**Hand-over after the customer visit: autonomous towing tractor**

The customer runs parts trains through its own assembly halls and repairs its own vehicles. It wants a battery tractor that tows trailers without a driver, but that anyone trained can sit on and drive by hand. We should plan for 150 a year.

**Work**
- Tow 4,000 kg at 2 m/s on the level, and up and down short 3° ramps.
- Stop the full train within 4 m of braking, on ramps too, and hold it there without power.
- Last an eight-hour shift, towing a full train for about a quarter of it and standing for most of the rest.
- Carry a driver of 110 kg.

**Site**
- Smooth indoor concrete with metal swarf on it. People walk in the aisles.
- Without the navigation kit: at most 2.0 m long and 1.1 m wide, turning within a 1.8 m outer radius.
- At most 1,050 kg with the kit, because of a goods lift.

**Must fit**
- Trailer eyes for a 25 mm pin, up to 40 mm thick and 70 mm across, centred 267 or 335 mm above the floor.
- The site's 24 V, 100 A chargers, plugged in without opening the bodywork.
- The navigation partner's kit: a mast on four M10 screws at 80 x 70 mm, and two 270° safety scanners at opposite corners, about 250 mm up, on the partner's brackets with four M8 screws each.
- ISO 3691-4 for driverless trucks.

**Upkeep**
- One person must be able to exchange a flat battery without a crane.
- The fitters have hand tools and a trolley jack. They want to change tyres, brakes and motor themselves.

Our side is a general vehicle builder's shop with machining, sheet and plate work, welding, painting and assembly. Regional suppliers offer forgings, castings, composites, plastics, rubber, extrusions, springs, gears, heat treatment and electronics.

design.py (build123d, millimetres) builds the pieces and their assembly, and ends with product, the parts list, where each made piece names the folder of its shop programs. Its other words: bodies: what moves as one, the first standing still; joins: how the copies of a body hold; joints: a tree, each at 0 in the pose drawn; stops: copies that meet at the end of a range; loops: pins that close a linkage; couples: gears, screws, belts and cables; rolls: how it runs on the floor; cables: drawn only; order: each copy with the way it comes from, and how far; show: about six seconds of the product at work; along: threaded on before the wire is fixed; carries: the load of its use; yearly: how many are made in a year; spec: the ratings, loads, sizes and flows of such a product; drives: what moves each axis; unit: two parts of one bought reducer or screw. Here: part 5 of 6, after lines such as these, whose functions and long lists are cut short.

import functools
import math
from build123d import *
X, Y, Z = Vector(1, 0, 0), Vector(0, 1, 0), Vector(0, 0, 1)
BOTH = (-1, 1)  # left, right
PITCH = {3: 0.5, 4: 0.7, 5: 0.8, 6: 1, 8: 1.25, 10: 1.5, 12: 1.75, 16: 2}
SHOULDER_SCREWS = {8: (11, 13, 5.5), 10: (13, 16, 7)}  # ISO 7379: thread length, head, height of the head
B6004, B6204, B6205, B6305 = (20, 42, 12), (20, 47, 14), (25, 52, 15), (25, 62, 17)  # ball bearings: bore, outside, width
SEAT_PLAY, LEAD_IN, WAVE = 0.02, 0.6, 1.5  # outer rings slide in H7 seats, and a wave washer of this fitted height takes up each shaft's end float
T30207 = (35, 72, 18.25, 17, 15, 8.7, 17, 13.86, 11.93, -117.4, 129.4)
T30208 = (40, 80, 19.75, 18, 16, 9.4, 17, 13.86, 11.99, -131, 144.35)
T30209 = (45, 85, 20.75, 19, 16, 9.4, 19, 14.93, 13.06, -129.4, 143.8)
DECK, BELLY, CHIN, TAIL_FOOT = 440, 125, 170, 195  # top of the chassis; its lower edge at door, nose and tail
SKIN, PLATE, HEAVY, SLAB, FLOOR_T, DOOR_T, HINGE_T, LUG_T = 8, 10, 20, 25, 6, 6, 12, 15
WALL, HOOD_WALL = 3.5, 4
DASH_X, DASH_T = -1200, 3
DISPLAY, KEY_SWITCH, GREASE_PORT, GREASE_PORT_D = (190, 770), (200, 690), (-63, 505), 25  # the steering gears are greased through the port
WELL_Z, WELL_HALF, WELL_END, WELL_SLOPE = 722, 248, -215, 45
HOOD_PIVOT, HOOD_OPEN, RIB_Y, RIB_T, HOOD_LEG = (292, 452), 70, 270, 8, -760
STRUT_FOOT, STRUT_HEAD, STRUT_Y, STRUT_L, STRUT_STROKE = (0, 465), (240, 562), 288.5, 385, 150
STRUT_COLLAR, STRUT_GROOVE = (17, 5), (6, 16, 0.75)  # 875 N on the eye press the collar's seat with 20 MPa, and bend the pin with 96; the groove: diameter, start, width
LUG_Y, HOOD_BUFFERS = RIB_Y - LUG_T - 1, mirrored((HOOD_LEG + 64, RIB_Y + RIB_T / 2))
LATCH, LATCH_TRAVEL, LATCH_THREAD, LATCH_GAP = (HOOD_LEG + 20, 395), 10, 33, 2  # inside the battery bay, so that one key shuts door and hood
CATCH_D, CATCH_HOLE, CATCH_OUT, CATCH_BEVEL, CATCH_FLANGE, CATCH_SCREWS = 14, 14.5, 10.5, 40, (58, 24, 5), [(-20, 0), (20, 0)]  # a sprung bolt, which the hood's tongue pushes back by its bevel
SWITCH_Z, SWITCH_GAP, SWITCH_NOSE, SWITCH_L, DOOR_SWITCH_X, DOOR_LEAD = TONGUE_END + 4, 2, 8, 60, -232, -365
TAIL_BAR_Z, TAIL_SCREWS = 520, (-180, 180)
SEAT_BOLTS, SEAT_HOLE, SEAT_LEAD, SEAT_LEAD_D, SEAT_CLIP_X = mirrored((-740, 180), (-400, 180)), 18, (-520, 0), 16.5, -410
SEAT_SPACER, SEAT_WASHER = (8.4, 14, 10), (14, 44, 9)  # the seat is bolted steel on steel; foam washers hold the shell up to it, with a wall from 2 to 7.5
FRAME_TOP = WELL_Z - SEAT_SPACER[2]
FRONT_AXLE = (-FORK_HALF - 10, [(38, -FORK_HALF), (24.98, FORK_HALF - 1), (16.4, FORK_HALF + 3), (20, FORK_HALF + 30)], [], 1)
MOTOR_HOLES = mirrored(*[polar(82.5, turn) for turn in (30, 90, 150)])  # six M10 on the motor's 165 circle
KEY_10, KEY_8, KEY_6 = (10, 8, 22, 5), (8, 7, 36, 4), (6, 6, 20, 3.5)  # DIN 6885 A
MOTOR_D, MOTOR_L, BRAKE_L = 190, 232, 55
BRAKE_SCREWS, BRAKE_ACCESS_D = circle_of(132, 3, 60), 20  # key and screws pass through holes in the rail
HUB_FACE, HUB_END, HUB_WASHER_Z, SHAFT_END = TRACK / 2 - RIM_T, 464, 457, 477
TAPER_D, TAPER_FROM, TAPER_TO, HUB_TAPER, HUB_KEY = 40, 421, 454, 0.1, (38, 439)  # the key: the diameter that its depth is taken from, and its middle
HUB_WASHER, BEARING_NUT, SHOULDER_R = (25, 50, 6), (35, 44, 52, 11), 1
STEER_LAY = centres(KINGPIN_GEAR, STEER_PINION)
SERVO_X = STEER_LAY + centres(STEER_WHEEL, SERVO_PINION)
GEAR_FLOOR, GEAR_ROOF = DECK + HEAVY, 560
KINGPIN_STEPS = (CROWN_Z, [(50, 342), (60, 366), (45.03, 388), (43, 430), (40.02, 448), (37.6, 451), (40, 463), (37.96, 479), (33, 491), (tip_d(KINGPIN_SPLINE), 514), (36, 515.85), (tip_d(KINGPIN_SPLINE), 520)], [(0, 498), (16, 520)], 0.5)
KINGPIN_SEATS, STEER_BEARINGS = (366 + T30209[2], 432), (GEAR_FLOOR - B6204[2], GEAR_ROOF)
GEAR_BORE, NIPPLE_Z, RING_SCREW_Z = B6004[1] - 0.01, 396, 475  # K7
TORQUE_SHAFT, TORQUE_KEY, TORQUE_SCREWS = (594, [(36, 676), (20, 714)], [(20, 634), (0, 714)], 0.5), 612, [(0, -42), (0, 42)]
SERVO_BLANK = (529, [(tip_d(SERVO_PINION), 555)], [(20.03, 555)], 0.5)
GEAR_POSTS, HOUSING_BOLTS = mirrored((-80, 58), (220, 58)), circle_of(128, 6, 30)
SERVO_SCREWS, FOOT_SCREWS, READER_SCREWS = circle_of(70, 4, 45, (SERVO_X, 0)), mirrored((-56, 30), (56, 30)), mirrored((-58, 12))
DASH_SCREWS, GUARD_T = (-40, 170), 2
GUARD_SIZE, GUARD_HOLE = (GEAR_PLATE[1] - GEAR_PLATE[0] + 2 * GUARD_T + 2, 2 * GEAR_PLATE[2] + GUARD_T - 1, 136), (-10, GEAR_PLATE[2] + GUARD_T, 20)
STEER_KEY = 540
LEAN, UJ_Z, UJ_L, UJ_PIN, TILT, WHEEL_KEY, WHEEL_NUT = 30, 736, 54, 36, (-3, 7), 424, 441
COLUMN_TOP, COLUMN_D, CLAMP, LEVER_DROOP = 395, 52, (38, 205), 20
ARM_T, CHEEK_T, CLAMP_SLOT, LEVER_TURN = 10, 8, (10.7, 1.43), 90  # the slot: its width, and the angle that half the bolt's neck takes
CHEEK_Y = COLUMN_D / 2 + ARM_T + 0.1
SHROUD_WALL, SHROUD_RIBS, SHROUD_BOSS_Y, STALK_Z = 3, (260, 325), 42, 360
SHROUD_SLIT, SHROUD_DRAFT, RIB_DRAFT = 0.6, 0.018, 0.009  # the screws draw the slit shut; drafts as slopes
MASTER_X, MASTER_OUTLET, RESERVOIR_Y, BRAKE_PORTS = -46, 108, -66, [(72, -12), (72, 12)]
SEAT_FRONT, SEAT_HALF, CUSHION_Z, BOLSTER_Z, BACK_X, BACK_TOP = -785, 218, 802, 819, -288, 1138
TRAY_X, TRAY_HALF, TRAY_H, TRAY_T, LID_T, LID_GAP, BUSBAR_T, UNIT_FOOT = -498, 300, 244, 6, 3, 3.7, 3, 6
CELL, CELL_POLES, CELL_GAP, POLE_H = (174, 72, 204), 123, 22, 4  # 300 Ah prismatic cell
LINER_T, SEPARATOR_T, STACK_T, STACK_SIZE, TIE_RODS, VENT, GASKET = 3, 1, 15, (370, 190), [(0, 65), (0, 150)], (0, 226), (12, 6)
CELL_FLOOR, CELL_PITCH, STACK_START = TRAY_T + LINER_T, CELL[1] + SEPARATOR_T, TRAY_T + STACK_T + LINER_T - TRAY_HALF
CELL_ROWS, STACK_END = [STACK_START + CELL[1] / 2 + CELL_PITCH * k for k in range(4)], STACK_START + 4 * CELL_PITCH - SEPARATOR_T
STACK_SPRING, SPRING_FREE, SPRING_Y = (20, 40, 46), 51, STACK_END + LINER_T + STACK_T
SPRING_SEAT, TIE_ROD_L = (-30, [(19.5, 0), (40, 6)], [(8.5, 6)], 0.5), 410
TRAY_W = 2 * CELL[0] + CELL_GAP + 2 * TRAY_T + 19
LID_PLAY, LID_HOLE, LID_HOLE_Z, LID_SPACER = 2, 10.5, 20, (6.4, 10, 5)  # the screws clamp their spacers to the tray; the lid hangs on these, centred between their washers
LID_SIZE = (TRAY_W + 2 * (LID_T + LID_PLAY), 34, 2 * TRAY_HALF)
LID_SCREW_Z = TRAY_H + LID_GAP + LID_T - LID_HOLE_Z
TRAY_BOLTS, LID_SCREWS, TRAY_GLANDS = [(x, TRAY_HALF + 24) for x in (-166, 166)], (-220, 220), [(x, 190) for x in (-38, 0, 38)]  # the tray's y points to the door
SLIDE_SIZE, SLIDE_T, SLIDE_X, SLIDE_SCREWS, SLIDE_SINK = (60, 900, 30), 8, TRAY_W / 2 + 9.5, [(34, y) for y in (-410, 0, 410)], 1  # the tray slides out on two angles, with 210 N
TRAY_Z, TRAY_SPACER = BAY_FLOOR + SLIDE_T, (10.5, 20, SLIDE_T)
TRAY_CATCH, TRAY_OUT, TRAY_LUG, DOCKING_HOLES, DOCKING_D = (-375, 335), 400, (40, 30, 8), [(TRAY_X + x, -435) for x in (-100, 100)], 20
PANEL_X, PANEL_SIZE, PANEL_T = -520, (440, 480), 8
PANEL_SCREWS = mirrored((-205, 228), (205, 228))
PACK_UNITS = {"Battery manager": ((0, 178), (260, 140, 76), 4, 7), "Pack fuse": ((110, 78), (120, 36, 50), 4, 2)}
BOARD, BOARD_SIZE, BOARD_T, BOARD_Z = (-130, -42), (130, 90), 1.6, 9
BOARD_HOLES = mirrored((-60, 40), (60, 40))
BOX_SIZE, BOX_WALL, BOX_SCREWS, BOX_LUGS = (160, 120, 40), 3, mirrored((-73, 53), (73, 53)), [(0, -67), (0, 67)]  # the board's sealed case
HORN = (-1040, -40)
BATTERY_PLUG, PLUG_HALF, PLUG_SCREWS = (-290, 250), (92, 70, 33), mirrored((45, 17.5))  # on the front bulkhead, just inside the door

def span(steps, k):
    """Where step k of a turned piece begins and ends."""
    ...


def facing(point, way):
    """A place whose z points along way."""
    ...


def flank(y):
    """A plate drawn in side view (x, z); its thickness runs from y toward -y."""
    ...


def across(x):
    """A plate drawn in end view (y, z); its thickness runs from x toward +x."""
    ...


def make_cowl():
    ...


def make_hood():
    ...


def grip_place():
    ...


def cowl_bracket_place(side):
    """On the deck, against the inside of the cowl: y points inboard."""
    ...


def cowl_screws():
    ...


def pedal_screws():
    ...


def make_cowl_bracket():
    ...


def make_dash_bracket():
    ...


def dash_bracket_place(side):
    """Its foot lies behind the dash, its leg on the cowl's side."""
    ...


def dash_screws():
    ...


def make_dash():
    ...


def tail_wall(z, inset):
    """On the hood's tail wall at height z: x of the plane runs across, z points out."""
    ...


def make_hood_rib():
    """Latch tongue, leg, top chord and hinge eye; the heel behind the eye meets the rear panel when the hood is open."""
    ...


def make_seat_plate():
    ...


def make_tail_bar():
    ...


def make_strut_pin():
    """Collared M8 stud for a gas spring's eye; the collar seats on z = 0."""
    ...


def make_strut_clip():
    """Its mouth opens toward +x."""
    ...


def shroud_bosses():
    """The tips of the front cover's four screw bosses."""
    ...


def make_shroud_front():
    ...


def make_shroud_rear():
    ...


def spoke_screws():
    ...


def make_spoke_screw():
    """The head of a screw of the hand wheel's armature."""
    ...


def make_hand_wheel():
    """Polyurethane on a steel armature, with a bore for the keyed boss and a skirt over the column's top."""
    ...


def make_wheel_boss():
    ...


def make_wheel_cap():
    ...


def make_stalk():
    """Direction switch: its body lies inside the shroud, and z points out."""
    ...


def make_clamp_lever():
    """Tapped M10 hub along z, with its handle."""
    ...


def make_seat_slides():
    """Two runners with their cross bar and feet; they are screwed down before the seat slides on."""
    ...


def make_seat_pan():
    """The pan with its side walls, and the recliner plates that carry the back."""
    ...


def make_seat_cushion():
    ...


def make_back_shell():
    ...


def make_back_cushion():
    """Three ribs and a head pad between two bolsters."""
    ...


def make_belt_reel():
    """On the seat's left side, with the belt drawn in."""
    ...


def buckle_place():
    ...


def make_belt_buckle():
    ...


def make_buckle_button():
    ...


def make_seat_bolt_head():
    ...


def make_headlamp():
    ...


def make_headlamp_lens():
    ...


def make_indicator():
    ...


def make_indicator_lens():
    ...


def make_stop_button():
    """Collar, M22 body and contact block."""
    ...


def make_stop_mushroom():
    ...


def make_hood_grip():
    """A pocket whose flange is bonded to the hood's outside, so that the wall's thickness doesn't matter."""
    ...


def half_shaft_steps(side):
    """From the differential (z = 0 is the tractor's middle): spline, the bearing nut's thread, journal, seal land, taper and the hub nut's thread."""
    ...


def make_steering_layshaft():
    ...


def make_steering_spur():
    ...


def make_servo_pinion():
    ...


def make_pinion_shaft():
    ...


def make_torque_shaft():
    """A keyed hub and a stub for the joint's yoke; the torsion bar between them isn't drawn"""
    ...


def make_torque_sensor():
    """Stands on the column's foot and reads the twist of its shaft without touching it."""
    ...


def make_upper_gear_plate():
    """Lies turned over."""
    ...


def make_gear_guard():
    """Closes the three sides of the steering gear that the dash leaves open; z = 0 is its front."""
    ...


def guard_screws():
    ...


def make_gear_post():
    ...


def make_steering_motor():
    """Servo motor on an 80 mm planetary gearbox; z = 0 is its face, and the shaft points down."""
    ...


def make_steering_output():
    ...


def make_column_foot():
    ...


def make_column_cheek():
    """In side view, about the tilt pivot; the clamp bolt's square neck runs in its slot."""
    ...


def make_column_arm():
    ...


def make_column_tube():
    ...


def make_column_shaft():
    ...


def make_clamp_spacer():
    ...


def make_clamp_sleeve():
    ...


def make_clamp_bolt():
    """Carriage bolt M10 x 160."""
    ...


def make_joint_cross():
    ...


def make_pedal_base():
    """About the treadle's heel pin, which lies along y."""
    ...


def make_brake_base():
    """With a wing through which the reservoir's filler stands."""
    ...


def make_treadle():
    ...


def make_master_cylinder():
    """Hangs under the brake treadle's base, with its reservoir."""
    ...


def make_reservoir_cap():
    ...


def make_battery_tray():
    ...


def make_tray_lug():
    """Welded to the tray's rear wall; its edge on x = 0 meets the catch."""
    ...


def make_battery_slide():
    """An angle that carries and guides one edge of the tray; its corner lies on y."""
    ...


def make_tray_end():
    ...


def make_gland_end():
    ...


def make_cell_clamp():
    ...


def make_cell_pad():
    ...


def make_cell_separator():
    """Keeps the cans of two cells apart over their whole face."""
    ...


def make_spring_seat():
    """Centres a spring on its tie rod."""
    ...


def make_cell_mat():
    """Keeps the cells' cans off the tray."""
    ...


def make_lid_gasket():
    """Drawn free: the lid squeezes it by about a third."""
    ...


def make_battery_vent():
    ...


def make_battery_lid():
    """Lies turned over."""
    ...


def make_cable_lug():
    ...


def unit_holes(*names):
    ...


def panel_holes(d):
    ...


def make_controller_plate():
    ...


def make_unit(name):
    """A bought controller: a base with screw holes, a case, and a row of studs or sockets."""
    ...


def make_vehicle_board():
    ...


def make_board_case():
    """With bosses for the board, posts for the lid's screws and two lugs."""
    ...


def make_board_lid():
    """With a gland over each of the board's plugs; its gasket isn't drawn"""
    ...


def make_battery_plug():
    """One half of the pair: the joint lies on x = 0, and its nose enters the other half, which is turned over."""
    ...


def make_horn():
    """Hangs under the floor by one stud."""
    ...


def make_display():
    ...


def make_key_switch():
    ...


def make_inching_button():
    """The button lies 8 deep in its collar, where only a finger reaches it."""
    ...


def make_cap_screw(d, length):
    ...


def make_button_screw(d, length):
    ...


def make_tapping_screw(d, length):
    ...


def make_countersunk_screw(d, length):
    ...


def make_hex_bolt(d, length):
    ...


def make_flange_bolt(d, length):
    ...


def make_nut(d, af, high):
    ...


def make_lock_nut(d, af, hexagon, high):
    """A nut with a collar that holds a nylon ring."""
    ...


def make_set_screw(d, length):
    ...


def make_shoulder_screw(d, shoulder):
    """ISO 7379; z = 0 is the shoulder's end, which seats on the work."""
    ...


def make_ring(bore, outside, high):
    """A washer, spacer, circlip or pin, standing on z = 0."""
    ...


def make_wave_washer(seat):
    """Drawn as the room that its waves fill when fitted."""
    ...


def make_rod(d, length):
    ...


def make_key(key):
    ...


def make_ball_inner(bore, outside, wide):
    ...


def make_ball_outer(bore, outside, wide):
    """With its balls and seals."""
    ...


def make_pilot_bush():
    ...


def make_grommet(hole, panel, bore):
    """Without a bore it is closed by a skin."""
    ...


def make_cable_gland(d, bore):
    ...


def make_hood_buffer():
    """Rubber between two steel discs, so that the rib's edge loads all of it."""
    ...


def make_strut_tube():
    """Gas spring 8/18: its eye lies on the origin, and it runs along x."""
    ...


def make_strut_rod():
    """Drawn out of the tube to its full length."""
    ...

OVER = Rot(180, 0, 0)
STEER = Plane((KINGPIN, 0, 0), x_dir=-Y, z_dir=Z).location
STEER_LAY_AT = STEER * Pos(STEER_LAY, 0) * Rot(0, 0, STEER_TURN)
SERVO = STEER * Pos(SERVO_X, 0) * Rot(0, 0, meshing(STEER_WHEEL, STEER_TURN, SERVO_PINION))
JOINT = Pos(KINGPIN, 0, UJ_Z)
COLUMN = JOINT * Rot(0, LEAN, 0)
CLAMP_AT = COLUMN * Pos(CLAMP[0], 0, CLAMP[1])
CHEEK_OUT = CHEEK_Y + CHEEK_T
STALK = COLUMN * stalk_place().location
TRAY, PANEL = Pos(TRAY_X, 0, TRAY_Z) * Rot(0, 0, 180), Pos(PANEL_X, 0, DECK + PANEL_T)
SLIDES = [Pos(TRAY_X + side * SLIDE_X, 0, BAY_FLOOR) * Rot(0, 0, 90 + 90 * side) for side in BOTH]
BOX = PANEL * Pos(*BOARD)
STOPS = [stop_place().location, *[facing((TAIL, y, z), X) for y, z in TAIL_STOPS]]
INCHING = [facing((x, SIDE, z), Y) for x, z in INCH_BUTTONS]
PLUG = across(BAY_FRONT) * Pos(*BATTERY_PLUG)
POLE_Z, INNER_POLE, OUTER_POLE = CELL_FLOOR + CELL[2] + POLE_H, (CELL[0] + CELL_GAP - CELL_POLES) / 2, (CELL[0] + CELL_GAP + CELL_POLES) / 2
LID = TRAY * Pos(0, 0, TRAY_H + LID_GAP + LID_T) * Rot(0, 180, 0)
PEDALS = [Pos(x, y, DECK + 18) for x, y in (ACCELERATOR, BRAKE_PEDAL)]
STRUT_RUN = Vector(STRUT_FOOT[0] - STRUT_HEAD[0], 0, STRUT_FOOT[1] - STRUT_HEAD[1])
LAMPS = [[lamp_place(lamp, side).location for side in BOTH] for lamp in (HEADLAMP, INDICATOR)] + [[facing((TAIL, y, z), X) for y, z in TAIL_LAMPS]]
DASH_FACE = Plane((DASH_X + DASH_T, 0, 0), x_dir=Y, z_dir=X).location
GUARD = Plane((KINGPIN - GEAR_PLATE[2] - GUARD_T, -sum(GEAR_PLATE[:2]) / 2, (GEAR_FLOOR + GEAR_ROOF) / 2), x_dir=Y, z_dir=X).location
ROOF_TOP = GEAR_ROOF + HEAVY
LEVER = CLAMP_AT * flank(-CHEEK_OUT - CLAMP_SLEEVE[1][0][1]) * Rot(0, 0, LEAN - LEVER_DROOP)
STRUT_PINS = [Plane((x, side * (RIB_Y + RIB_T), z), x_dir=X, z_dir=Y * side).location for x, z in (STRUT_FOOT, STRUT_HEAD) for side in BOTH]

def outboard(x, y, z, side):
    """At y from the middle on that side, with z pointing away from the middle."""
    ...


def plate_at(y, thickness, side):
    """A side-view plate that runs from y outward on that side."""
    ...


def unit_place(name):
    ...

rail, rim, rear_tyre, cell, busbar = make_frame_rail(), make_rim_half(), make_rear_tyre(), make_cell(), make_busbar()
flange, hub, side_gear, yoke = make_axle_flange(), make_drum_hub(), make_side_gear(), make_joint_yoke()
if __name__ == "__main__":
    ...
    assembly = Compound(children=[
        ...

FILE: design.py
        STEER * Pos(0, 0, KINGPIN_STEPS[1][-1][1]) * make_pilot_bush(),  # Pilot bush-1
        STEER_LAY_AT * make_steering_layshaft(),  # Steering layshaft-1
        STEER_LAY_AT * make_steering_spur(),  # Steering spur-1
        STEER_LAY_AT * Pos(12.5 - KEY_8[3], 0, STEER_KEY) * make_key(KEY_8),  # Spur key-1
        STEER * make_pinion_shaft(),  # Pinion shaft-1
        STEER * Pos(0, 0, GEAR_ROOF) * make_ball_inner(*B6004),  # Pinion bearing inner-1
        STEER * Pos(0, 0, GEAR_ROOF) * make_ball_outer(*B6004),  # Pinion bearing outer-1
        *[STEER * Pos(STEER_LAY, 0, z) * make_ball_inner(*B6204) for z in STEER_BEARINGS],  # Gear bearing inner
        *[STEER * Pos(STEER_LAY, 0, z) * make_ball_outer(*B6204) for z in STEER_BEARINGS],  # Gear bearing outer
        STEER * Pos(STEER_LAY, 0, GEAR_ROOF + B6204[2]) * make_wave_washer(B6204[1]),  # Gear wave washer-1
        *[STEER * Pos(x, y) * make_gear_post() for x, y in GEAR_POSTS],  # Gear post
        STEER * Pos(0, 0, GEAR_ROOF) * OVER * make_upper_gear_plate(),  # Upper gear plate-1
        *[STEER * Pos(x, y, ROOF_TOP) * make_cap_screw(10, 160) for x, y in GEAR_POSTS],  # Post screw
        GUARD * make_gear_guard(),  # Gear guard-1
        GUARD * facing((GUARD_SIZE[0] / 2, *GUARD_HOLE[:2]), -X) * make_grommet(GUARD_HOLE[2], GUARD_T, 12),  # Guard grommet-1
        *[GUARD * Pos(x, y) * OVER * make_button_screw(6, 12) for x, y in guard_screws()],  # Guard screw
        STEER * Pos(SERVO_X, 0, ROOF_TOP) * make_steering_motor(),  # Steering motor-1
        SERVO * Pos(0, 0, ROOF_TOP) * make_steering_output(),  # Steering output-1
        SERVO * make_servo_pinion(),  # Servo pinion-1
        SERVO * Pos(0, 0, SERVO_BLANK[0] - 3) * make_ring(6.6, 28, 3),  # Pinion washer-1
        SERVO * Pos(0, 0, SERVO_BLANK[0] - 3) * OVER * make_cap_screw(6, 16),  # Pinion screw-1
        SERVO * Pos(10 - KEY_6[3], 0, SERVO_BLANK[0] + 13) * make_key(KEY_6),  # Servo key-1
        *[STEER * Pos(x, y, GEAR_ROOF) * OVER * make_cap_screw(6, 30) for x, y in SERVO_SCREWS],  # Servo screw
        # ---- column
        STEER * Pos(0, 0, ROOF_TOP) * make_column_foot(),  # Column foot-1
        *[JOINT * plate_at(CHEEK_Y, CHEEK_T, side) * make_column_cheek() for side in BOTH],  # Column cheek
        *[STEER * Pos(x, y, ROOF_TOP + CHEEK_T) * make_cap_screw(8, 25) for x, y in FOOT_SCREWS],  # Foot screw
        STEER * make_torque_sensor(),  # Torque sensor-1
        STEER * make_torque_shaft(),  # Torque shaft-1
        STEER * Pos(10 - KEY_6[3], 0, TORQUE_KEY) * make_key(KEY_6),  # Torque key-1
        STEER * facing((0, 18, TORQUE_KEY), Y) * make_set_screw(6, 8),  # Torque set screw-1
        *[STEER * Pos(x, y, ROOF_TOP + CHEEK_T + 5) * make_cap_screw(5, 12) for x, y in TORQUE_SCREWS],  # Sensor screw
        COLUMN * make_column_tube(),  # Column tube-1
        *[COLUMN * plate_at(COLUMN_D / 2, ARM_T, side) * make_column_arm() for side in BOTH],  # Column arm
        *[JOINT * outboard(0, COLUMN_D / 2 + ARM_T, 0, side) * make_shoulder_screw(10, 10) for side in BOTH],  # Tilt pin
        CLAMP_AT * facing((0, 0, 0), Y) * make_clamp_spacer(),  # Clamp spacer-1
        CLAMP_AT * Plane((0, CHEEK_OUT, 0), x_dir=(CLAMP[0], 0, CLAMP[1]), z_dir=Y).location * make_clamp_bolt(),  # Clamp bolt-1
        CLAMP_AT * outboard(0, CHEEK_OUT, 0, -1) * make_clamp_sleeve(),  # Clamp sleeve-1
        LEVER * make_clamp_lever(),  # Clamp lever-1
        COLUMN * make_column_shaft(),  # Column shaft-1
        *[COLUMN * Pos(0, 0, z) * make_ball_inner(*B6004) for z in (UJ_L, COLUMN_TOP - B6004[2])],  # Column bearing inner
        *[COLUMN * Pos(0, 0, z) * make_ball_outer(*B6004) for z in (UJ_L, COLUMN_TOP - B6004[2])],  # Column bearing outer
        *[place * yoke for place in (JOINT * Rot(0, 0, 90) * OVER, COLUMN)],  # Joint yoke
        COLUMN * make_joint_cross(),  # Joint cross-1
        *[place * facing((-20, 0, UJ_PIN), X) * make_ring(0, 6, 40) for place in (JOINT * Rot(0, 0, 90) * OVER, COLUMN)],  # Yoke pin
        COLUMN * make_shroud_front(),  # Shroud front-1
        COLUMN * make_shroud_rear(),  # Shroud rear-1
        *[COLUMN * facing((x + SHROUD_SLIT + SHROUD_WALL, y, z), X) * make_tapping_screw(4.8, 19) for x, y, z in shroud_bosses()],  # Shroud screw
        STALK * make_stalk(),  # Stalk-1
        STALK * Pos(0, 0, -SHROUD_WALL - 4) * make_nut(22, 27, 4),  # Stalk nut-1
        COLUMN * make_hand_wheel(),  # Hand wheel-1
        *[COLUMN * place * make_spoke_screw() for place in spoke_screws()],  # Spoke screw
        COLUMN * make_wheel_boss(),  # Wheel boss-1
        COLUMN * Pos(10 - KEY_6[3], 0, WHEEL_KEY) * make_key(KEY_6),  # Wheel key-1
        COLUMN * Pos(0, 0, WHEEL_NUT) * make_lock_nut(16, 24, 14.8, 19.6),  # Hand wheel nut-1
        COLUMN * make_wheel_cap(),  # Wheel cap-1
        # ---- cowl, dash, lamps and pedals
        Location() * make_cowl(),  # Cowl-1
        *[cowl_bracket_place(side) * make_cowl_bracket() for side in BOTH],  # Cowl bracket
        *[place * make_cap_screw(8, 16) for place in cowl_screws()],  # Cowl screw
        *[dash_bracket_place(side) * make_dash_bracket() for side in BOTH],  # Dash bracket
        across(DASH_X) * make_dash(),  # Dash-1
        *[DASH_FACE * Pos(y, z) * make_button_screw(6, 12) for y, z in dash_screws()[0]],  # Dash screw
        *[DASH_FACE * Pos(y, z) * make_tapping_screw(5.5, 13) for y, z in dash_screws()[1]],  # Dash side screw
        DASH_FACE * Pos(*DISPLAY) * make_display(),  # Display-1
        DASH_FACE * Pos(*KEY_SWITCH) * make_key_switch(),  # Key switch-1
        DASH_FACE * Pos(*GREASE_PORT, -DASH_T) * make_grommet(GREASE_PORT_D, DASH_T, 0),  # Grease plug-1
        *[place * make_inching_button() for place in INCHING],  # Inching button
        *[place * make_stop_button() for place in STOPS],  # Stop button
        *[place * make_stop_mushroom() for place in STOPS],  # Stop mushroom
        *[place * Pos(0, 0, -wall - 4) * make_nut(22, 27, 4) for place, wall in ((STOPS[0], WALL + 0.08), (DASH_FACE * Pos(*KEY_SWITCH), DASH_T), *[(p, SKIN) for p in INCHING + STOPS[1:]])],  # Switch nut
        *[place * make_headlamp() for place in LAMPS[0]],  # Headlamp
        *[place * make_headlamp_lens() for place in LAMPS[0]],  # Headlamp lens
        *[place * make_indicator() for place in LAMPS[1]],  # Indicator
        *[place * make_indicator_lens() for place in LAMPS[1]],  # Indicator lens
        *[place * make_indicator() for place in LAMPS[2]],  # Tail lamp
        *[place * make_indicator_lens() for place in LAMPS[2]],  # Tail lens
        *[place * Pos(0, 0, -wall - 6) * make_nut(20, 27, 6) for pair, wall in zip(LAMPS, (WALL, WALL, SKIN)) for place in pair],  # Lamp nut
        PEDALS[0] * make_pedal_base(),  # Accelerator base-1
        PEDALS[0] * make_treadle(),  # Accelerator treadle-1
        PEDALS[1] * make_brake_base(),  # Brake base-1
        PEDALS[1] * make_treadle(),  # Brake treadle-1
        PEDALS[1] * make_master_cylinder(),  # Master cylinder-1
        PEDALS[1] * Pos(MASTER_X, RESERVOIR_Y) * make_reservoir_cap(),  # Reservoir cap-1
        *[Pos(x, y, DECK + 6) * make_cap_screw(6, 12) for x, y in pedal_screws()],  # Pedal screw
        Pos(*HORN, DECK - FLOOR_T) * make_horn(),  # Horn-1
        # ---- hood and seat
        Location() * make_hood(),  # Hood-1
        grip_place().location * make_hood_grip(),  # Hood grip-1
        Pos(*SEAT_LEAD, WELL_Z) * make_cable_gland(16, 5),  # Seat gland-1
        Pos(*SEAT_LEAD, WELL_Z - HOOD_WALL - 5) * make_nut(16, 22, 5),  # Seat gland nut-1
        *[plate_at(RIB_Y, RIB_T, side) * make_hood_rib() for side in BOTH],  # Hood rib
        Pos(0, 0, FRAME_TOP - RIB_T) * make_seat_plate(),  # Seat plate-1
        tail_wall(TAIL_BAR_Z, HOOD_WALL).location * make_tail_bar(),  # Tail bar-1
        *[tail_wall(TAIL_BAR_Z, 0).location * Pos(y, 0) * make_ring(6.4, 18, 1.6) for y in TAIL_SCREWS],  # Hood washer
        *[tail_wall(TAIL_BAR_Z, 0).location * Pos(y, 0, 1.6) * make_button_screw(6, 16) for y in TAIL_SCREWS],  # Hood screw
        *[outboard(HOOD_PIVOT[0], LUG_Y + LUG_T, HOOD_PIVOT[1], side) * make_shoulder_screw(10, 10) for side in BOTH],  # Hood pin
        *[Pos(x, y, DECK) * make_hood_buffer() for x, y in HOOD_BUFFERS],  # Hood buffer
        *[Plane((STRUT_HEAD[0], side * STRUT_Y, STRUT_HEAD[1]), x_dir=STRUT_RUN, z_dir=Y).location * make_strut_tube() for side in BOTH],  # Gas spring tube
        *[Plane((STRUT_FOOT[0], side * STRUT_Y, STRUT_FOOT[1]), x_dir=STRUT_RUN, z_dir=Y).location * Pos(-STRUT_L, 0) * make_strut_rod() for side in BOTH],  # Gas spring rod
        *[place * make_strut_pin() for place in STRUT_PINS],  # Strut pin
        *[place * Pos(0, 0, STRUT_GROOVE[1]) * make_strut_clip() for place in STRUT_PINS],  # Strut clip
        *[Pos(x, y, FRAME_TOP) * make_ring(*SEAT_SPACER) for x, y in SEAT_BOLTS],  # Seat spacer
        *[Pos(x, y, (FRAME_TOP + WELL_Z - HOOD_WALL - SEAT_WASHER[2]) / 2) * make_ring(*SEAT_WASHER) for x, y in SEAT_BOLTS],  # Seat washer
        Location() * make_seat_slides(),  # Seat slides-1
        Location() * make_seat_pan(),  # Seat pan-1
        Location() * make_seat_cushion(),  # Seat cushion-1
        Location() * make_back_shell(),  # Back shell-1
        Location() * make_back_cushion(),  # Back cushion-1
        Location() * make_belt_reel(),  # Belt reel-1
        buckle_place() * make_belt_buckle(),  # Belt buckle-1
        buckle_place() * make_buckle_button(),  # Buckle button-1
        *[outboard(-434, SEAT_HALF + 7, 772, side) * make_seat_bolt_head() for side in BOTH],  # Recliner bolt
        *[Pos(x, y, WELL_Z + 6) * make_cap_screw(8, 25) for x, y in SEAT_BOLTS],  # Seat bolt
        # ---- battery
        *[place * make_battery_slide() for place in SLIDES],  # Battery slide
        *[place * Pos(x, y, SLIDE_T - SLIDE_SINK) * make_countersunk_screw(6, 20) for place in SLIDES for x, y in SLIDE_SCREWS],  # Slide screw
        *[TRAY * Pos(x, y, -SLIDE_T) * make_ring(*TRAY_SPACER) for x, y in TRAY_BOLTS],  # Tray spacer
        TRAY * make_battery_tray(),  # Battery tray-1
        TRAY * flank(TRAY_T - TRAY_HALF) * make_tray_end(),  # Tray end-1

        TRAY * flank(TRAY_HALF) * make_gland_end(),  # Gland end-1
        across(TRAY_X + TRAY_W / 2) * Pos(TRAY_CATCH[0] + CATCH_D / 2 + TRAY_OUT, TRAY_CATCH[1]) * make_tray_lug(),  # Tray lug-1
        TRAY * outboard(VENT[0], TRAY_HALF, VENT[1], -1) * make_battery_vent(),  # Battery vent-1
        TRAY * Pos(0, (STACK_START + STACK_END) / 2, TRAY_T) * make_cell_mat(),  # Cell mat-1
        *[TRAY * flank(y) * make_cell_pad() for y in (STACK_START, STACK_END + LINER_T)],  # Cell pad
        *[TRAY * flank(y + CELL[1] / 2 + SEPARATOR_T) * make_cell_separator() for y in CELL_ROWS[:-1]],  # Cell separator
        *[TRAY * flank(y) * make_cell_clamp() for y in (STACK_START - LINER_T, SPRING_Y)],  # Cell clamp
        *[TRAY * outboard(x, TRAY_HALF + 12, z, -1) * make_rod(8, TIE_ROD_L) for x, z in TIE_RODS],  # Tie rod
        *[TRAY * facing((x, SPRING_Y, z), Y) * make_ring(*STACK_SPRING) for x, z in TIE_RODS],  # Stack spring
        *[TRAY * facing((x, SPRING_Y + STACK_SPRING[2], z), Y) * make_spring_seat() for x, z in TIE_RODS],  # Spring seat
        *[TRAY * facing((x, y, z), way) * make_lock_nut(8, 13, 6.8, 9.2) for y, way in ((-TRAY_HALF, -Y), (SPRING_Y + STACK_SPRING[2] + SPRING_SEAT[1][-1][1], Y)) for x, z in TIE_RODS],  # Tie nut
        *[TRAY * Pos(side * (CELL[0] + CELL_GAP) / 2, y, CELL_FLOOR) * cell for side in BOTH for y in CELL_ROWS],  # Cell
        TRAY * Pos(0, CELL_ROWS[0], POLE_Z) * busbar,  # Busbar-1
        *[TRAY * Pos(side * x, y + CELL_PITCH / 2, POLE_Z) * Rot(0, 0, 90) * busbar for side in BOTH for x, y in zip((OUTER_POLE, INNER_POLE, OUTER_POLE), CELL_ROWS)],  # Busbar
        *[TRAY * Pos(side * INNER_POLE, CELL_ROWS[-1], POLE_Z) * make_cable_lug() for side in BOTH],  # Cable lug
        *[TRAY * Pos(side * x, y, POLE_Z + BUSBAR_T) * make_flange_bolt(6, 12) for side in BOTH for x in (INNER_POLE, OUTER_POLE) for y in CELL_ROWS],  # Pole screw
        unit_place("Battery manager") * make_unit("Battery manager"),  # Battery manager-1
        unit_place("Pack fuse") * make_unit("Pack fuse"),  # Pack fuse-1
        *[TRAY * Pos(x, y, TRAY_T + UNIT_FOOT) * make_cap_screw(4, 10) for x, y in unit_holes(*PACK_UNITS)],  # Manager screw
        LID * make_battery_lid(),  # Battery lid-1
        LID * Pos(0, 0, LID_T) * make_lid_gasket(),  # Lid gasket-1
        *[TRAY * outboard(x, TRAY_HALF, z, 1) * make_cable_gland(25, 15) for x, z in TRAY_GLANDS],  # Cable gland
        *[TRAY * outboard(x, TRAY_HALF - TRAY_T - 5, z, 1) * make_nut(25, 30, 5) for x, z in TRAY_GLANDS],  # Gland nut
        *[TRAY * facing((side * TRAY_W / 2, y, LID_SCREW_Z), X * side) * make_ring(*LID_SPACER) for side in BOTH for y in LID_SCREWS],  # Lid spacer
        *[TRAY * facing((side * LID_SIZE[0] / 2, y, LID_SCREW_Z), X * side) * make_ring(6.4, 18, 1.6) for side in BOTH for y in LID_SCREWS],  # Lid washer
        *[TRAY * facing((side * (LID_SIZE[0] / 2 + 1.6), y, LID_SCREW_Z), X * side) * make_button_screw(6, 12) for side in BOTH for y in LID_SCREWS],  # Lid screw
        *[TRAY * Pos(x, y, TRAY_T) * make_hex_bolt(10, 30) for x, y in TRAY_BOLTS],  # Tray bolt
        # ---- controllers
        PANEL * Pos(0, 0, -PANEL_T) * make_controller_plate(),  # Controller plate-1
        *[PANEL * Pos(x, y) * make_cap_screw(8, 16) for x, y in PANEL_SCREWS],  # Plate screw
        unit_place("Inverter") * make_unit("Inverter"),  # Inverter-1
        unit_place("Contactor") * make_unit("Contactor"),  # Contactor-1
        unit_place("Main fuse") * make_unit("Main fuse"),  # Main fuse-1
        unit_place("Steering fuse") * make_unit("Steering fuse"),  # Steering fuse-1
        unit_place("Converter") * make_unit("Converter"),  # Converter-1
        unit_place("Steering drive") * make_unit("Steering drive"),  # Steering drive-1
        unit_place("Safety controller") * make_unit("Safety controller"),  # Safety controller-1
        unit_place("Navigation computer") * make_unit("Navigation computer"),  # Navigation computer-1
        unit_place("Key relay") * make_unit("Key relay"),  # Key relay-1
        unit_place("Tilt sensor") * make_unit("Tilt sensor"),  # Tilt sensor-1
        *[PANEL * Pos(x, y, UNIT_FOOT) * make_cap_screw(6, 12) for x, y in panel_holes(6)],  # Inverter screw
        *[PANEL * Pos(x, y, UNIT_FOOT) * make_cap_screw(5, 12) for x, y in panel_holes(5)],  # Switchgear screw
        *[PANEL * Pos(x, y, UNIT_FOOT) * make_cap_screw(4, 12) for x, y in panel_holes(4)],  # Unit screw
        unit_place("Junction box") * make_unit("Junction box"),  # Junction box-1
        *[Pos(x, y, DECK + UNIT_FOOT) * make_cap_screw(4, 12) for x, y in unit_holes("Junction box")],  # Unit screw
        BOX * make_board_case(),  # Board case-1
        BOX * Pos(0, 0, BOARD_Z) * make_vehicle_board(),  # Vehicle board-1
        *[BOX * Pos(x, y, BOARD_Z + BOARD_T) * make_cap_screw(3, 6) for x, y in BOARD_HOLES],  # Board screw
        BOX * Pos(0, 0, BOX_SIZE[2]) * make_board_lid(),  # Board lid-1
        *[BOX * Pos(x, y, BOX_SIZE[2] + BOX_WALL) * make_cap_screw(4, 12) for x, y in BOX_SCREWS],  # Board lid screw
        PLUG * make_battery_plug(),  # Vehicle plug-1
        PLUG * Pos(0, 0, PLUG_HALF[2]) * Rot(0, 180, 0) * make_battery_plug(),  # Battery plug-1
        *[PLUG * Pos(x, y, PLUG_HALF[2]) * make_cap_screw(6, 40) for x, y in PLUG_SCREWS],  # Plug screw
    ])


# ================================================================ the product
def every(name, count=1, first=1):
    return [f"{name}-{k}" for k in range(first, first + count)]


def one(*names):
    """Copies by name; a name without a number is the first copy."""
    return [name if name.rpartition("-")[2].isdigit() else name + "-1" for name in names]


def made(material, finish, *names, **more):
    return {name: {"folder": name.lower().replace(" ", "_"), "material": material, "finish": finish, **more} for name in names}


def bought(what, material, finish, grams, **more):
    return {"bought": what, "material": material, "finish": finish, "grams": grams, **more}


def thread(d, start, end, pitch=None, male=False):
    return {"male": male, "d": d, "pitch": pitch or PITCH[d], "from": list(start), "to": list(end)}


def axial(d, start, end, pitch=None, male=True):
    return [thread(d, (0, 0, start), (0, 0, end), pitch, male)]


def tapped(d, points, start, end):
    return [thread(d, (x, y, start), (x, y, end)) for x, y in points]


def taper_bearing(name, number, size, grams):
    what = f"taper roller bearing {number}, {size[0]} x {size[1]} x {size[2]}"
    return {f"{name} cup": bought(what, "bearing steel 100Cr6", "ground steel", grams // 3), f"{name} cone": bought(what, "bearing steel 100Cr6", "ground steel", 2 * grams // 3)}


def put(copies, way=None, travel=0, **more):
    copies = [c if c[0] == "@" else one(c)[0] for c in ([copies] if isinstance(copies, str) else copies)]
    return {"put": copies, **({"from": [round(v, 5) for v in way], "travel": travel} if way else {}), **more}


def group(name, *steps):
    return {"group": name, "steps": list(steps)}


def join(kind, a, *others):
    return [[*one(a, b), kind] for b in others]


def hinge(name, on, moves, at, axis, **more):
    return {"name": name, "type": "hinge", "on": on, "moves": moves, "at": list(at), "axis": list(axis), **more}


def slide(name, on, moves, at, axis, **more):
    return {**hinge(name, on, moves, at, axis, **more), "type": "slide"}


def spot(place, x=0, y=0, z=0):
    return (place * Pos(x, y, z)).position


def way_of(place, way=Z):
    return spot(place, *way) - place.position


GREY, BLACK, RED, ZINC, GOLD = "#4a525c paint", "black paint", "#d20a12 paint", "zinc steel", "#d9a441 yellow zinc"
S235, S355, CASE_STEEL, ALU = "mild steel S235", "structural steel S355", "case-hardening steel 16MnCr5", "aluminium 6061-T6"
SEAT = "forklift seat 440 wide with slides, recliner, lap belt and two-channel seat switch"
TRACTION = "AC induction traction motor 24 V 4 kW 2100 rpm, 19 N m rated, 45 N m peak, with iron end shield for a brake, two independent 64-pulse encoders and temperature probe"
SERVO_MOTOR = "servo motor 24 V 400 W 3000 rpm with encoder, on a planetary gearbox 25:1"
DIFFERENTIAL = "bevel differential gearbox, 1000 N m, with splined side gears"
PARKING, STRUT = "spring-applied holding brake 32 N m, 24 V 1.7 A, bore 20, with hand release and adjusting ring, set to 28 N m", "gas spring with eyes 8/18, stroke 150, length 385, 700 N, end-damped"
ENCODER, CARDAN, DOOR_LOCK = "magnetic encoder ring and reader 64, bore 38, absolute 18 bit, two channels", "universal joint DIN 808, 20 x 40", "flush cam lock 84 x 100 with clamp frame"
GO_PEDAL, STOP_PEDAL = "floor accelerator pedal with twin Hall sensor and return spring", "floor brake pedal with 19 mm master cylinder, reservoir, switch and return spring"
PRESS_ON, HAND_WHEEL = "press-on resilient tyre 3.50-5, 500 kg", "steering wheel 340 mm, polyurethane on steel, with cap"
EMERGENCY, PLUNGER = "emergency stop button 22 mm, 56 mm head, twist release, 2 NC", "index plunger M20x1.5, pin 10, travel 10, with rest position"
CATCH = "self-latching spring bolt 14 with bevel and pull ring, travel 10, 20 N, flange for two M6"
TORQUE, BOARD_BOX = "steering torque sensor with torsion bar, 10 N m, mechanical stops to 100 N m, two channels", "die-cast enclosure 160 x 120 x 43, IP66, with gasket and seven glands"
LAMP_NAMES = {"Headlamp": "round LED headlamp 100 mm, 12 V 10 W", "Indicator": "round LED indicator 94 mm, 12 V 3 W", "Tail lamp": "round LED tail and stop lamp 94 mm, 12 V 3 W"}
# Screws go in with medium threadlocker, and the joints of gearcase, tubes and hubs with flange sealant; neither is drawn
SCREWS = {"ISO4017 M16x110": ["Weight bolt"], "ISO4017 M16x35": ["Hitch bolt"], "ISO10642 M6x16": ["Floor screw"], "ISO4032 M10": ["Earth nut"], "ISO4762 M8x35": ["Case screw"],
          "ISO2338 8x24": ["Case dowel"], "ISO4017 M10x35": ["Ring screw"], "ISO4762 M8x20": ["Adapter screw"], "ISO4762 M10x30": ["Motor bolt"], "ISO4762 M10x25": ["Tube screw"], "ISO4762 M6x60": ["Parking brake screw"],
          "ISO4762 M10x35": ["Housing screw"], "ISO7089 M8": ["Door washer"], f"ROD M8x{TIE_ROD_L}": ["Tie rod"], "ISO7040 M8": ["Tie nut"], "ISO7089 M20": ["Axle washer"], "ISO7040 M20": ["Axle nut"],
          "ISO4762 M10x55": ["Kingpin screw"], "ISO4762 M4x25": ["Reader screw"], "ISO4762 M10x160": ["Post screw"], "ISO4762 M6x30": ["Servo screw"], "ISO4762 M6x16": ["Pinion screw", "Catch screw"], "ISO4762 M8x25": ["Foot screw", "Seat bolt"],
          "TAPPING 4.8x19": ["Shroud screw"], "ISO10511 M16x1.5": ["Hand wheel nut"], "ISO4762 M8x16": ["Cowl screw", "Plate screw"], "ISO7380 M6x12": ["Dash screw", "Guard screw", "Lid screw"],
          "TAPPING 5.5x13": ["Dash side screw"], "ISO4762 M6x12": ["Pedal screw", "Inverter screw"], "ISO7380 M6x16": ["Hood screw", "Keeper screw"],
          "ISO4762 M4x10": ["Manager screw"], "ISO4762 M5x8": ["Clip screw"], "ISO4762 M12x30": ["Axle bolt"], "ISO4017 M10x30": ["Tray bolt"], "ISO4762 M5x12": ["Switchgear screw", "Sensor screw"], "ISO4762 M4x12": ["Unit screw", "Board lid screw"],
          "ISO4762 M3x6": ["Board screw"], "ISO4762 M6x40": ["Plug screw"], "ISO10642 M6x20": ["Slide screw"], "ISO7380 M5x12": ["Socket screw"], "ISO4026 M4x6": ["Encoder set screw"], "ISO4026 M6x8": ["Torque set screw"],
          "BEARING 6205": ["Input bearing inner", "Input bearing outer", "Wheel bearing inner", "Wheel bearing outer"], "BEARING 6204": ["Gear bearing inner", "Gear bearing outer"],
          "BEARING 6004": ["Pinion bearing inner", "Pinion bearing outer", "Column bearing inner", "Column bearing outer"]}

PIECES = {
    **made(S235, GREY, "Frame rail", "Battery floor", "Front bulkhead", "Rear bulkhead", "Tail plate", "Front deck", "Rear deck", "Front skirt", "Right side", "Left quarter", "Sill", "Rear panel",
           "Axle seat", "Steering stop", "Door hinge", "Hood lug", "Strut lug", "Latch bracket", "Switch bracket", "Harness post", "Counterweight", "Floor plate", "Door", "Door lug", "Battery tray", "Tray end", "Gland end", "Tray lug", "Battery lid"),
    **made(S355, BLACK, "Hitch plate", "Hitch jaw", "Hitch lug", "Left axle tube", "Right axle tube", "Axle flange", "Saddle", "Axle pad", "Hub housing", "Fork crown", "Fork leg", "Kingpin housing"),
    **made(S235, BLACK, "Column foot", "Column cheek", "Column arm", "Column tube", "Dash", "Hood rib", "Seat plate", "Tail bar", "Hub cap", "Clamp sleeve", "Tyre keeper"),
    **made(S235, ZINC, "Cowl bracket", "Dash bracket", "Gear guard", "Inner spacer", "Outer spacer", "Clamp spacer", "Gear post", "Cell clamp", "Spring seat"),
    **made(S355, "oiled steel", "Kingpin", threads=axial(40, 451, 463, 1.5)),
    **made("steel DC01", "#7d8c9b paint", "Rim half"),
    **made(ALU, "#7d8c9b paint", "Front hub"),
    **made("steel C45", ZINC, "Hitch pin"),
    **made("steel C45", ZINC, "Front axle", threads=axial(20, *span(FRONT_AXLE, 3), 2.5)),
    **made("steel C45", "oiled steel", "Column shaft", threads=axial(16, 442.5, 463, 1.5)),
    **made("steel C45", "oiled steel", "Hub spacer"),
    **made("alloy steel 42CrMo4", "oiled steel", "Left half shaft", "Right half shaft", threads=axial(35, *span(half_shaft_steps(1), 1), 1.5) + axial(24, TAPER_TO + 4, SHAFT_END, 1.5)),
    **made(CASE_STEEL, "oiled steel", "Input shaft", "Layshaft", "First wheel", "Ring gear", "Kingpin gear", "Steering layshaft"),
    **made("alloy steel 42CrMo4", "oiled steel", "Steering spur", "Pinion shaft", "Servo pinion"),
    **made("cast iron", "dark grey paint", "Gearcase left", "Gearcase right"),
    **made("ductile iron", BLACK, "Drum hub"),
    **made(ALU, "aluminium", "Motor adapter", "Lower gear plate", "Upper gear plate", "Controller plate"),
    **made("ABS", RED, "Cowl", "Hood"),
    **made("ABS", "#26272a plastic", "Shroud front", "Shroud rear"),
    **made("rubber NR", "black rubber", "Cell pad", "Cell mat"),
    **made("PC V0", "black plastic", "Cell separator"),
    **made("acetal (POM)", "black plastic", "Battery slide"),
    **made("FR4", "green", "Vehicle board"),
    **{name: {"bought": what} for what, names in SCREWS.items() for name in names},
    "Earth screw": {"bought": "ISO7380 M10x20", "finish": GREY}, "Earth washer": {"bought": "ISO7089 M10", "finish": GREY},
    "Rim bolt": {"bought": "ISO7380 M8x20", "finish": "blackened steel"}, "Rim nut": {"bought": "ISO7040 M8", "finish": "blackened steel"},
    "Wheel nut": bought("hexagon flange nut M12, DIN 6923, class 10", "bolt steel 23MnB4", GOLD, 20, threads=axial(12, 0, 12, male=False)), "Cap screw": {"bought": "ISO4017 M8x16", "finish": GOLD},
    "Wheel stud": bought("stud DIN 938 M12x25, class 10.9", "bolt steel 23MnB4", GOLD, 30, threads=axial(12, 12, 0) + axial(12, 16, 37)),
    "Oil plug": bought("screw plug M12x1.5 with sealing ring", S235, ZINC, 22, threads=axial(12, 0, -12, 1.5)),
    "Breather": bought("gearbox breather M12x1.5, swivel elbow with baffled stack and sealing ring", "brass C360", "nickel", 60, threads=axial(12, 0, -12, 1.5)),
    **{name: bought(f"shoulder screw {d} x {length}, M{d - 2}, ISO 7379", "alloy steel 42CrMo4", ZINC, grams, threads=axial(d - 2, 0, -SHOULDER_SCREWS[d][0])) for name, d, length, grams in
       (("Door pin", 8, 12, 13), ("Tilt pin", 10, 10, 21), ("Hood pin", 10, 10, 21))},
    "Strut pin": bought("collared gas spring stud M8 for an 8 mm eye, 17 across flats, class 10.9", "alloy steel 42CrMo4", ZINC, 18, threads=axial(8, 0, -RIB_T)),
    "Strut clip": bought("retaining washer DIN 6799 for a 6 mm groove, 12 x 0.7", "spring steel", "blackened steel", 0.4, flexible=True),
    "Clamp bolt": bought("carriage bolt M10 x 160, DIN 603, 8.8", "bolt steel 23MnB4", ZINC, 95, threads=axial(10, -128, -160)),
    "Pole screw": bought("serrated hex flange bolt M6 x 12, DIN 6921", "stainless steel 304", "stainless steel", 6, threads=axial(6, 0, -12)),
    "Latch body": bought(PLUNGER, "steel C45", "blackened steel", 70, threads=axial(20, -1, -LATCH_THREAD, 1.5)), "Latch plunger": bought(PLUNGER, "steel C45", "black plastic", 55),
    "Catch body": bought(CATCH, "steel C45", ZINC, 95), "Catch bolt": bought(CATCH, "steel C45", ZINC, 55),
    "Guard switch": bought("inductive safety switch M12x1, 24 V, two monitored outputs, 0.5 to 4 mm, with plug", "stainless steel 304", "stainless steel", 30, threads=axial(12, 0, SWITCH_L - 12, 1)),
    "Guard switch nut": bought("sensor locknut M12x1", "brass C360", "nickel", 4, threads=axial(12, 0, 4, 1, False)),
    "Differential shim": bought("shim ring 63 x 80 x 0.5, DIN 988", "spring steel", "steel", 7),
    "Fork shim": bought("shim rings 25 x 35, DIN 988, 2 thick in all, chosen in steps of 0.1", "spring steel", "steel", 7),
    "Seat spacer": bought("plain spacer 8.4 x 14 x 10", S235, ZINC, 8), "Seat washer": bought("EPDM foam washer 14 x 44 x 9", "foam", "black rubber", 2),
    "Lid spacer": bought("plain spacer 6.4 x 10 x 5", S235, ZINC, 2), "Lid washer": bought("large washer ISO 7093, 6.4 x 18 x 1.6", S235, ZINC, 3),
    "Tray spacer": bought("plain spacer 10.5 x 20 x 8", S235, ZINC, 14),
    "Grease nipple": bought("grease nipple DIN 71412 A M6x1", S235, ZINC, 3, threads=axial(6, 0, -5.5)),
    **{f"Layshaft bearing {ring}": bought("deep groove ball bearing 6305, 25 x 62 x 17", "bearing steel 100Cr6", "ground steel", grams) for ring, grams in (("inner", 70), ("outer", 160))},
    **{f"{name} wave washer": bought(f"wave spring washer for a {size[1]} mm bearing seat, 3 high free, {WAVE} fitted", "spring steel", "blackened steel", 4) for name, size in (("Layshaft", B6305), ("Input", B6205), ("Gear", B6204))},
    **{name: bought(f"parallel key DIN6885 A {w} x {h} x {n}", "steel C45", "steel", round(w * h * n * 0.0073)) for name, (w, h, n, _) in
       {"Hub key": KEY_10, "Layshaft key": KEY_8, "Input key": KEY_6, "Spur key": KEY_8, "Servo key": KEY_6, "Torque key": KEY_6, "Wheel key": KEY_6}.items()},
    "Yoke pin": bought("slotted spring pin ISO 8752 6 x 40", "spring steel", "blackened steel", 6),
    "Kingpin circlip": bought("shaft circlip DIN 471 38 x 1.75, groove 36 x 1.85", "spring steel", "blackened steel", 6, flexible=True),
    "Kingpin nut": bought("self-locking bearing nut FU08, M40x1.5, 58 x 9", "steel C45", "steel", 85, threads=axial(40, 0, 9, 1.5, False)),
    "Bearing nut": bought("self-locking bearing nut GUK, M35x1.5, 52 x 11", "steel C45", ZINC, 80, threads=axial(35, 0, BEARING_NUT[3], 1.5, False)),
    "Hub nut": bought("all-metal self-locking axle nut M24x1.5, 36 x 12, class 05", "bolt steel 23MnB4", ZINC, 62, threads=axial(24, 0, 12, 1.5, False)),
    "Hub washer": bought("hardened axle washer 25 x 50 x 6, 380 HV", "alloy steel 42CrMo4", "blackened steel", 69),
    "Pilot bush": bought("flanged sintered bush 12 x 16 x 18, flange 22 x 2", "sintered bronze", "bronze", 14),
    **taper_bearing("Differential", 30208, T30208, 420), **taper_bearing("Hub", 30207, T30207, 320), **taper_bearing("Lower", 30209, T30209, 480), **taper_bearing("Upper", 30208, T30208, 420),
    **{name: bought(f"rotary shaft seal {size}, type AS, nbr", "rubber NBR", "black rubber", grams) for name, size, grams in
       (("Input seal", "25 x 40 x 7", 8), ("Hub seal", "45 x 72 x 8", 26), ("Kingpin seal", "60 x 85 x 8", 32))},
    "Short grommet": bought("rubber grommet for a 50 mm hole, 10 mm panel", "rubber EPDM", "black rubber", 12),
    "Guard grommet": bought("rubber grommet for a 20 mm hole, 2 mm panel", "rubber EPDM", "black rubber", 2),
    "Long grommet": bought("rubber grommet for a 50 mm hole, 20 mm panel", "rubber EPDM", "black rubber", 18),
    "Slot grommet": bought("oval rubber grommet for a 150 x 56 slot, 10 mm panel", "rubber EPDM", "black rubber", 30),
    "Grease plug": bought("closed rubber grommet for a 25 mm hole, 3 mm panel", "rubber NBR", "black rubber", 4),
    **{name: bought(f"rubber-lined P-clip {d} mm, band 12, M5", S235, ZINC, grams) for name, d, grams in (("Deck clip", 16, 8), ("Hood clip", 5, 4), ("Pipe clip", 5, 4), ("Bundle clip", 42, 18))},
    "Hood buffer": bought("rubber buffer 40 x 15, 70 Shore A, steel disc on each face, stud M8 x 10", "rubber NR", "black rubber", 60, threads=axial(8, 0, -PLATE)),
    "Rear tyre": bought("solid resilient tyre 4.00-8, 950 kg", "rubber NR", "#2c2c2e rubber", 11500),
    "Front tyre": bought(PRESS_ON, "rubber NR", "#2c2c2e rubber", 5100), "Tyre band": bought(PRESS_ON, S235, BLACK, 1100),
    "Differential case": bought(DIFFERENTIAL, "ductile iron", "grey iron", 4600), "Side gear": bought(DIFFERENTIAL, CASE_STEEL, "steel", 230),
    "Traction motor": bought(TRACTION, "aluminium A380", "aluminium", 22000, threads=tapped(10, [(-x, y) for x, y in MOTOR_HOLES], 0, 20) + tapped(6, BRAKE_SCREWS, MOTOR_L, MOTOR_L - 16)),
    "Traction rotor": bought(TRACTION, "steel C45", "steel", 10500),
    "Parking brake": bought(PARKING, S235, ZINC, 4600), "Parking disc": bought(PARKING, ALU, "dark grey plastic", 400),
    "Drum brake": bought("hydraulic drum brake 160 x 34 with backplate, shoes and a 19 mm wheel cylinder with two ports", S235, BLACK, 2100),
    "Steering motor": bought(SERVO_MOTOR, "aluminium A380", BLACK, 4300, threads=tapped(6, [(x - SERVO_X, y) for x, y in SERVO_SCREWS], 0, 14)),
    "Steering output": bought(SERVO_MOTOR, "steel C45", "steel", 300, threads=axial(6, SERVO_BLANK[0] - ROOF_TOP + 0.5, SERVO_BLANK[0] - ROOF_TOP + 16, male=False)),
    "Pinion washer": bought("shaft-end washer 6.6 x 28 x 3", S235, ZINC, 13), "Hood washer": bought("large washer ISO 7093, 6.4 x 18 x 1.6", S235, BLACK, 3),
    "Encoder ring": bought(ENCODER, S235, "blackened steel", 180, threads=[thread(4, (0, 25, RING_SCREW_Z), (0, 19, RING_SCREW_Z))]), "Encoder reader": bought(ENCODER, "zinc", ZINC, 40),
    "Torque sensor": bought(TORQUE, "aluminium A380", "aluminium", 220), "Torque shaft": bought(TORQUE, "steel C45", "steel", 620, threads=[thread(6, (0, 18, TORQUE_KEY), (0, 10, TORQUE_KEY))]),
    "Joint yoke": bought(CARDAN, "steel C45", "blackened steel", 230), "Joint cross": bought(CARDAN, CASE_STEEL, "steel", 40),
    "Clamp lever": bought("clamping lever M10, tapped, 130 long", "zinc", "black plastic", 190, threads=axial(10, 0, 22, male=False)),
    "Hand wheel": bought(HAND_WHEEL, "TPU", "#222326 plastic", 1500), "Wheel boss": bought(HAND_WHEEL, "steel C45", "steel", 400),
    "Wheel cap": bought(HAND_WHEEL, "ABS", "#222326 plastic", 40), "Spoke screw": bought(HAND_WHEEL, "bolt steel 23MnB4", GOLD, 3),
    "Stalk": bought("stalk switch for direction, indicators and horn, M22 mount", "PA6", "black plastic", 110, threads=axial(22, 0, -12, 1.5)),
    **{name: bought("panel nut M22x1.5", "PA6", "black plastic", 3, threads=axial(22, 0, 4, 1.5, False)) for name in ("Stalk nut", "Switch nut")},
    "Stop button": bought(EMERGENCY, "PA6", "black plastic", 50, threads=axial(22, 0, -16, 1.5)), "Stop mushroom": bought(EMERGENCY, "PA6", "#d20a12 plastic", 30),
    "Key switch": bought("key selector switch 22 mm, three positions (off, hand, automatic), 2 NO, 24 V 6 A", "zinc", "chrome", 70, threads=axial(22, 0, -22, 1.5)),
    "Inching button": bought("hold-to-run push button 22 mm with guard collar, 1 NO + 1 NC, IP67", "PA6", "black plastic", 40, threads=axial(22, 0, -22, 1.5)),
    "Display": bought("CAN display for charge, hours and faults, 12 V 2 W, snap-in", "ABS", "black plastic", 160),
    **{name: bought(what, "aluminium A380", "chrome", 170, threads=axial(20, 0, -20, 1.5)) for name, what in LAMP_NAMES.items()},
    **{name: bought(what, "PC", finish, 30) for name, what, finish in zip(("Headlamp lens", "Indicator lens", "Tail lens"), LAMP_NAMES.values(), ("clear", "#f5a000 plastic", "#b01010 plastic"))},
    "Lamp nut": bought("panel nut M20x1.5", "PA6", "black plastic", 3, threads=axial(20, 0, 6, 1.5, False)),
    "Accelerator base": bought(GO_PEDAL, "aluminium A380", BLACK, 420), "Accelerator treadle": bought(GO_PEDAL, "PA6-GF30", "black plastic", 220),
    "Brake base": bought(STOP_PEDAL, "aluminium A380", BLACK, 490), "Brake treadle": bought(STOP_PEDAL, "aluminium A380", BLACK, 450), "Master cylinder": bought(STOP_PEDAL, "aluminium A380", "aluminium", 700),
    "Reservoir cap": bought(STOP_PEDAL, "PP", "black plastic", 10),
    "Horn": bought("disc horn 12 V 3 A, stud M6", S235, BLACK, 260, threads=axial(6, 0, FLOOR_T - 0.5)),
    "Hood grip": bought("bond-in pocket pull 122 x 68", "ABS", "black plastic", 45),
    "Lock housing": bought(DOOR_LOCK, "zinc", BLACK, 330), "Lock clamp": bought(DOOR_LOCK, S235, ZINC, 90), "Lock plug": bought(DOOR_LOCK, "zinc", "chrome", 60), "Lock cam": bought(DOOR_LOCK, S235, ZINC, 35),
    "Gas spring tube": bought(STRUT, S235, BLACK, 130), "Gas spring rod": bought(STRUT, "steel C45", "chrome", 95),
    "Seat slides": bought(SEAT, S235, BLACK, 2200), "Seat pan": bought(SEAT, S235, BLACK, 5200),
    "Seat cushion": bought(SEAT, "foam", "#232428 plastic", 1300), "Back shell": bought(SEAT, S235, BLACK, 2400), "Back cushion": bought(SEAT, "foam", "#232428 plastic", 900),
    "Belt reel": bought(SEAT, "PA6", "black plastic", 650), "Belt buckle": bought(SEAT, "PA6", "black plastic", 200), "Buckle button": bought(SEAT, "ABS", "#e02a22 plastic", 5),
    "Recliner bolt": bought(SEAT, "bolt steel 23MnB4", GOLD, 16),
    "Cell": bought("LiFePO4 prismatic cell 3.2 V 300 Ah", "aluminium 3003-H14", "blue plastic", 5500, threads=tapped(6, [(side * CELL_POLES / 2, 0) for side in BOTH], CELL[2] + POLE_H, CELL[2] - 7)),
    "Cable lug": bought("crimp lug 50 mm2, M6", "copper", "tin", 25),
    "Busbar": bought("flexible laminated cell link 26 x 3, 73 between holes, 400 A", "copper", "tin", 72),
    "Stack spring": bought(f"die spring ISO 10243, extra heavy, 40 x {SPRING_FREE} free, {STACK_SPRING[2]} fitted, 628 N/mm", "spring steel", "yellow paint", 230),
    "Cable gland": bought("cable gland M25x1.5, long thread", "PA6", "black plastic", 18, threads=axial(25, 0, -12, 1.5)), "Gland nut": bought("gland locknut M25x1.5", "PA6", "black plastic", 4, threads=axial(25, 0, 5, 1.5, False)),
    "Seat gland": bought("cable gland M16x1.5, long thread, IP68", "PA6", "black plastic", 8, threads=axial(16, 0, -12, 1.5)), "Seat gland nut": bought("gland locknut M16x1.5", "PA6", "black plastic", 2, threads=axial(16, 0, 5, 1.5, False)),
    "Battery vent": bought("membrane vent plug M12x1.5", "PA6", "black plastic", 2, threads=axial(12, 0, -TRAY_T, 1.5)),
    "Lid gasket": bought("self-adhesive EPDM foam gasket 12 x 6", "foam", "black rubber", 22),
    "Battery manager": bought("battery management unit 8S LiFePO4, 400 A, with cell protection, thermistors, fused sense leads and CAN", ALU, "black anodised aluminium", 1900),
    "Pack fuse": bought("fuse holder with a 400 A class T fuse, 20 kA breaking", "PA6-GF30 V0", "black plastic", 320),
    "Inverter": bought("AC motor controller 24 V 550 A, IP65, with CAN, safe stop and safe torque off", "aluminium A380", "black plastic", 2900),
    "Contactor": bought("sealed main contactor 24 V coil 0.6 A, 400 A", "PA6-GF30 V0", "black plastic", 1100),
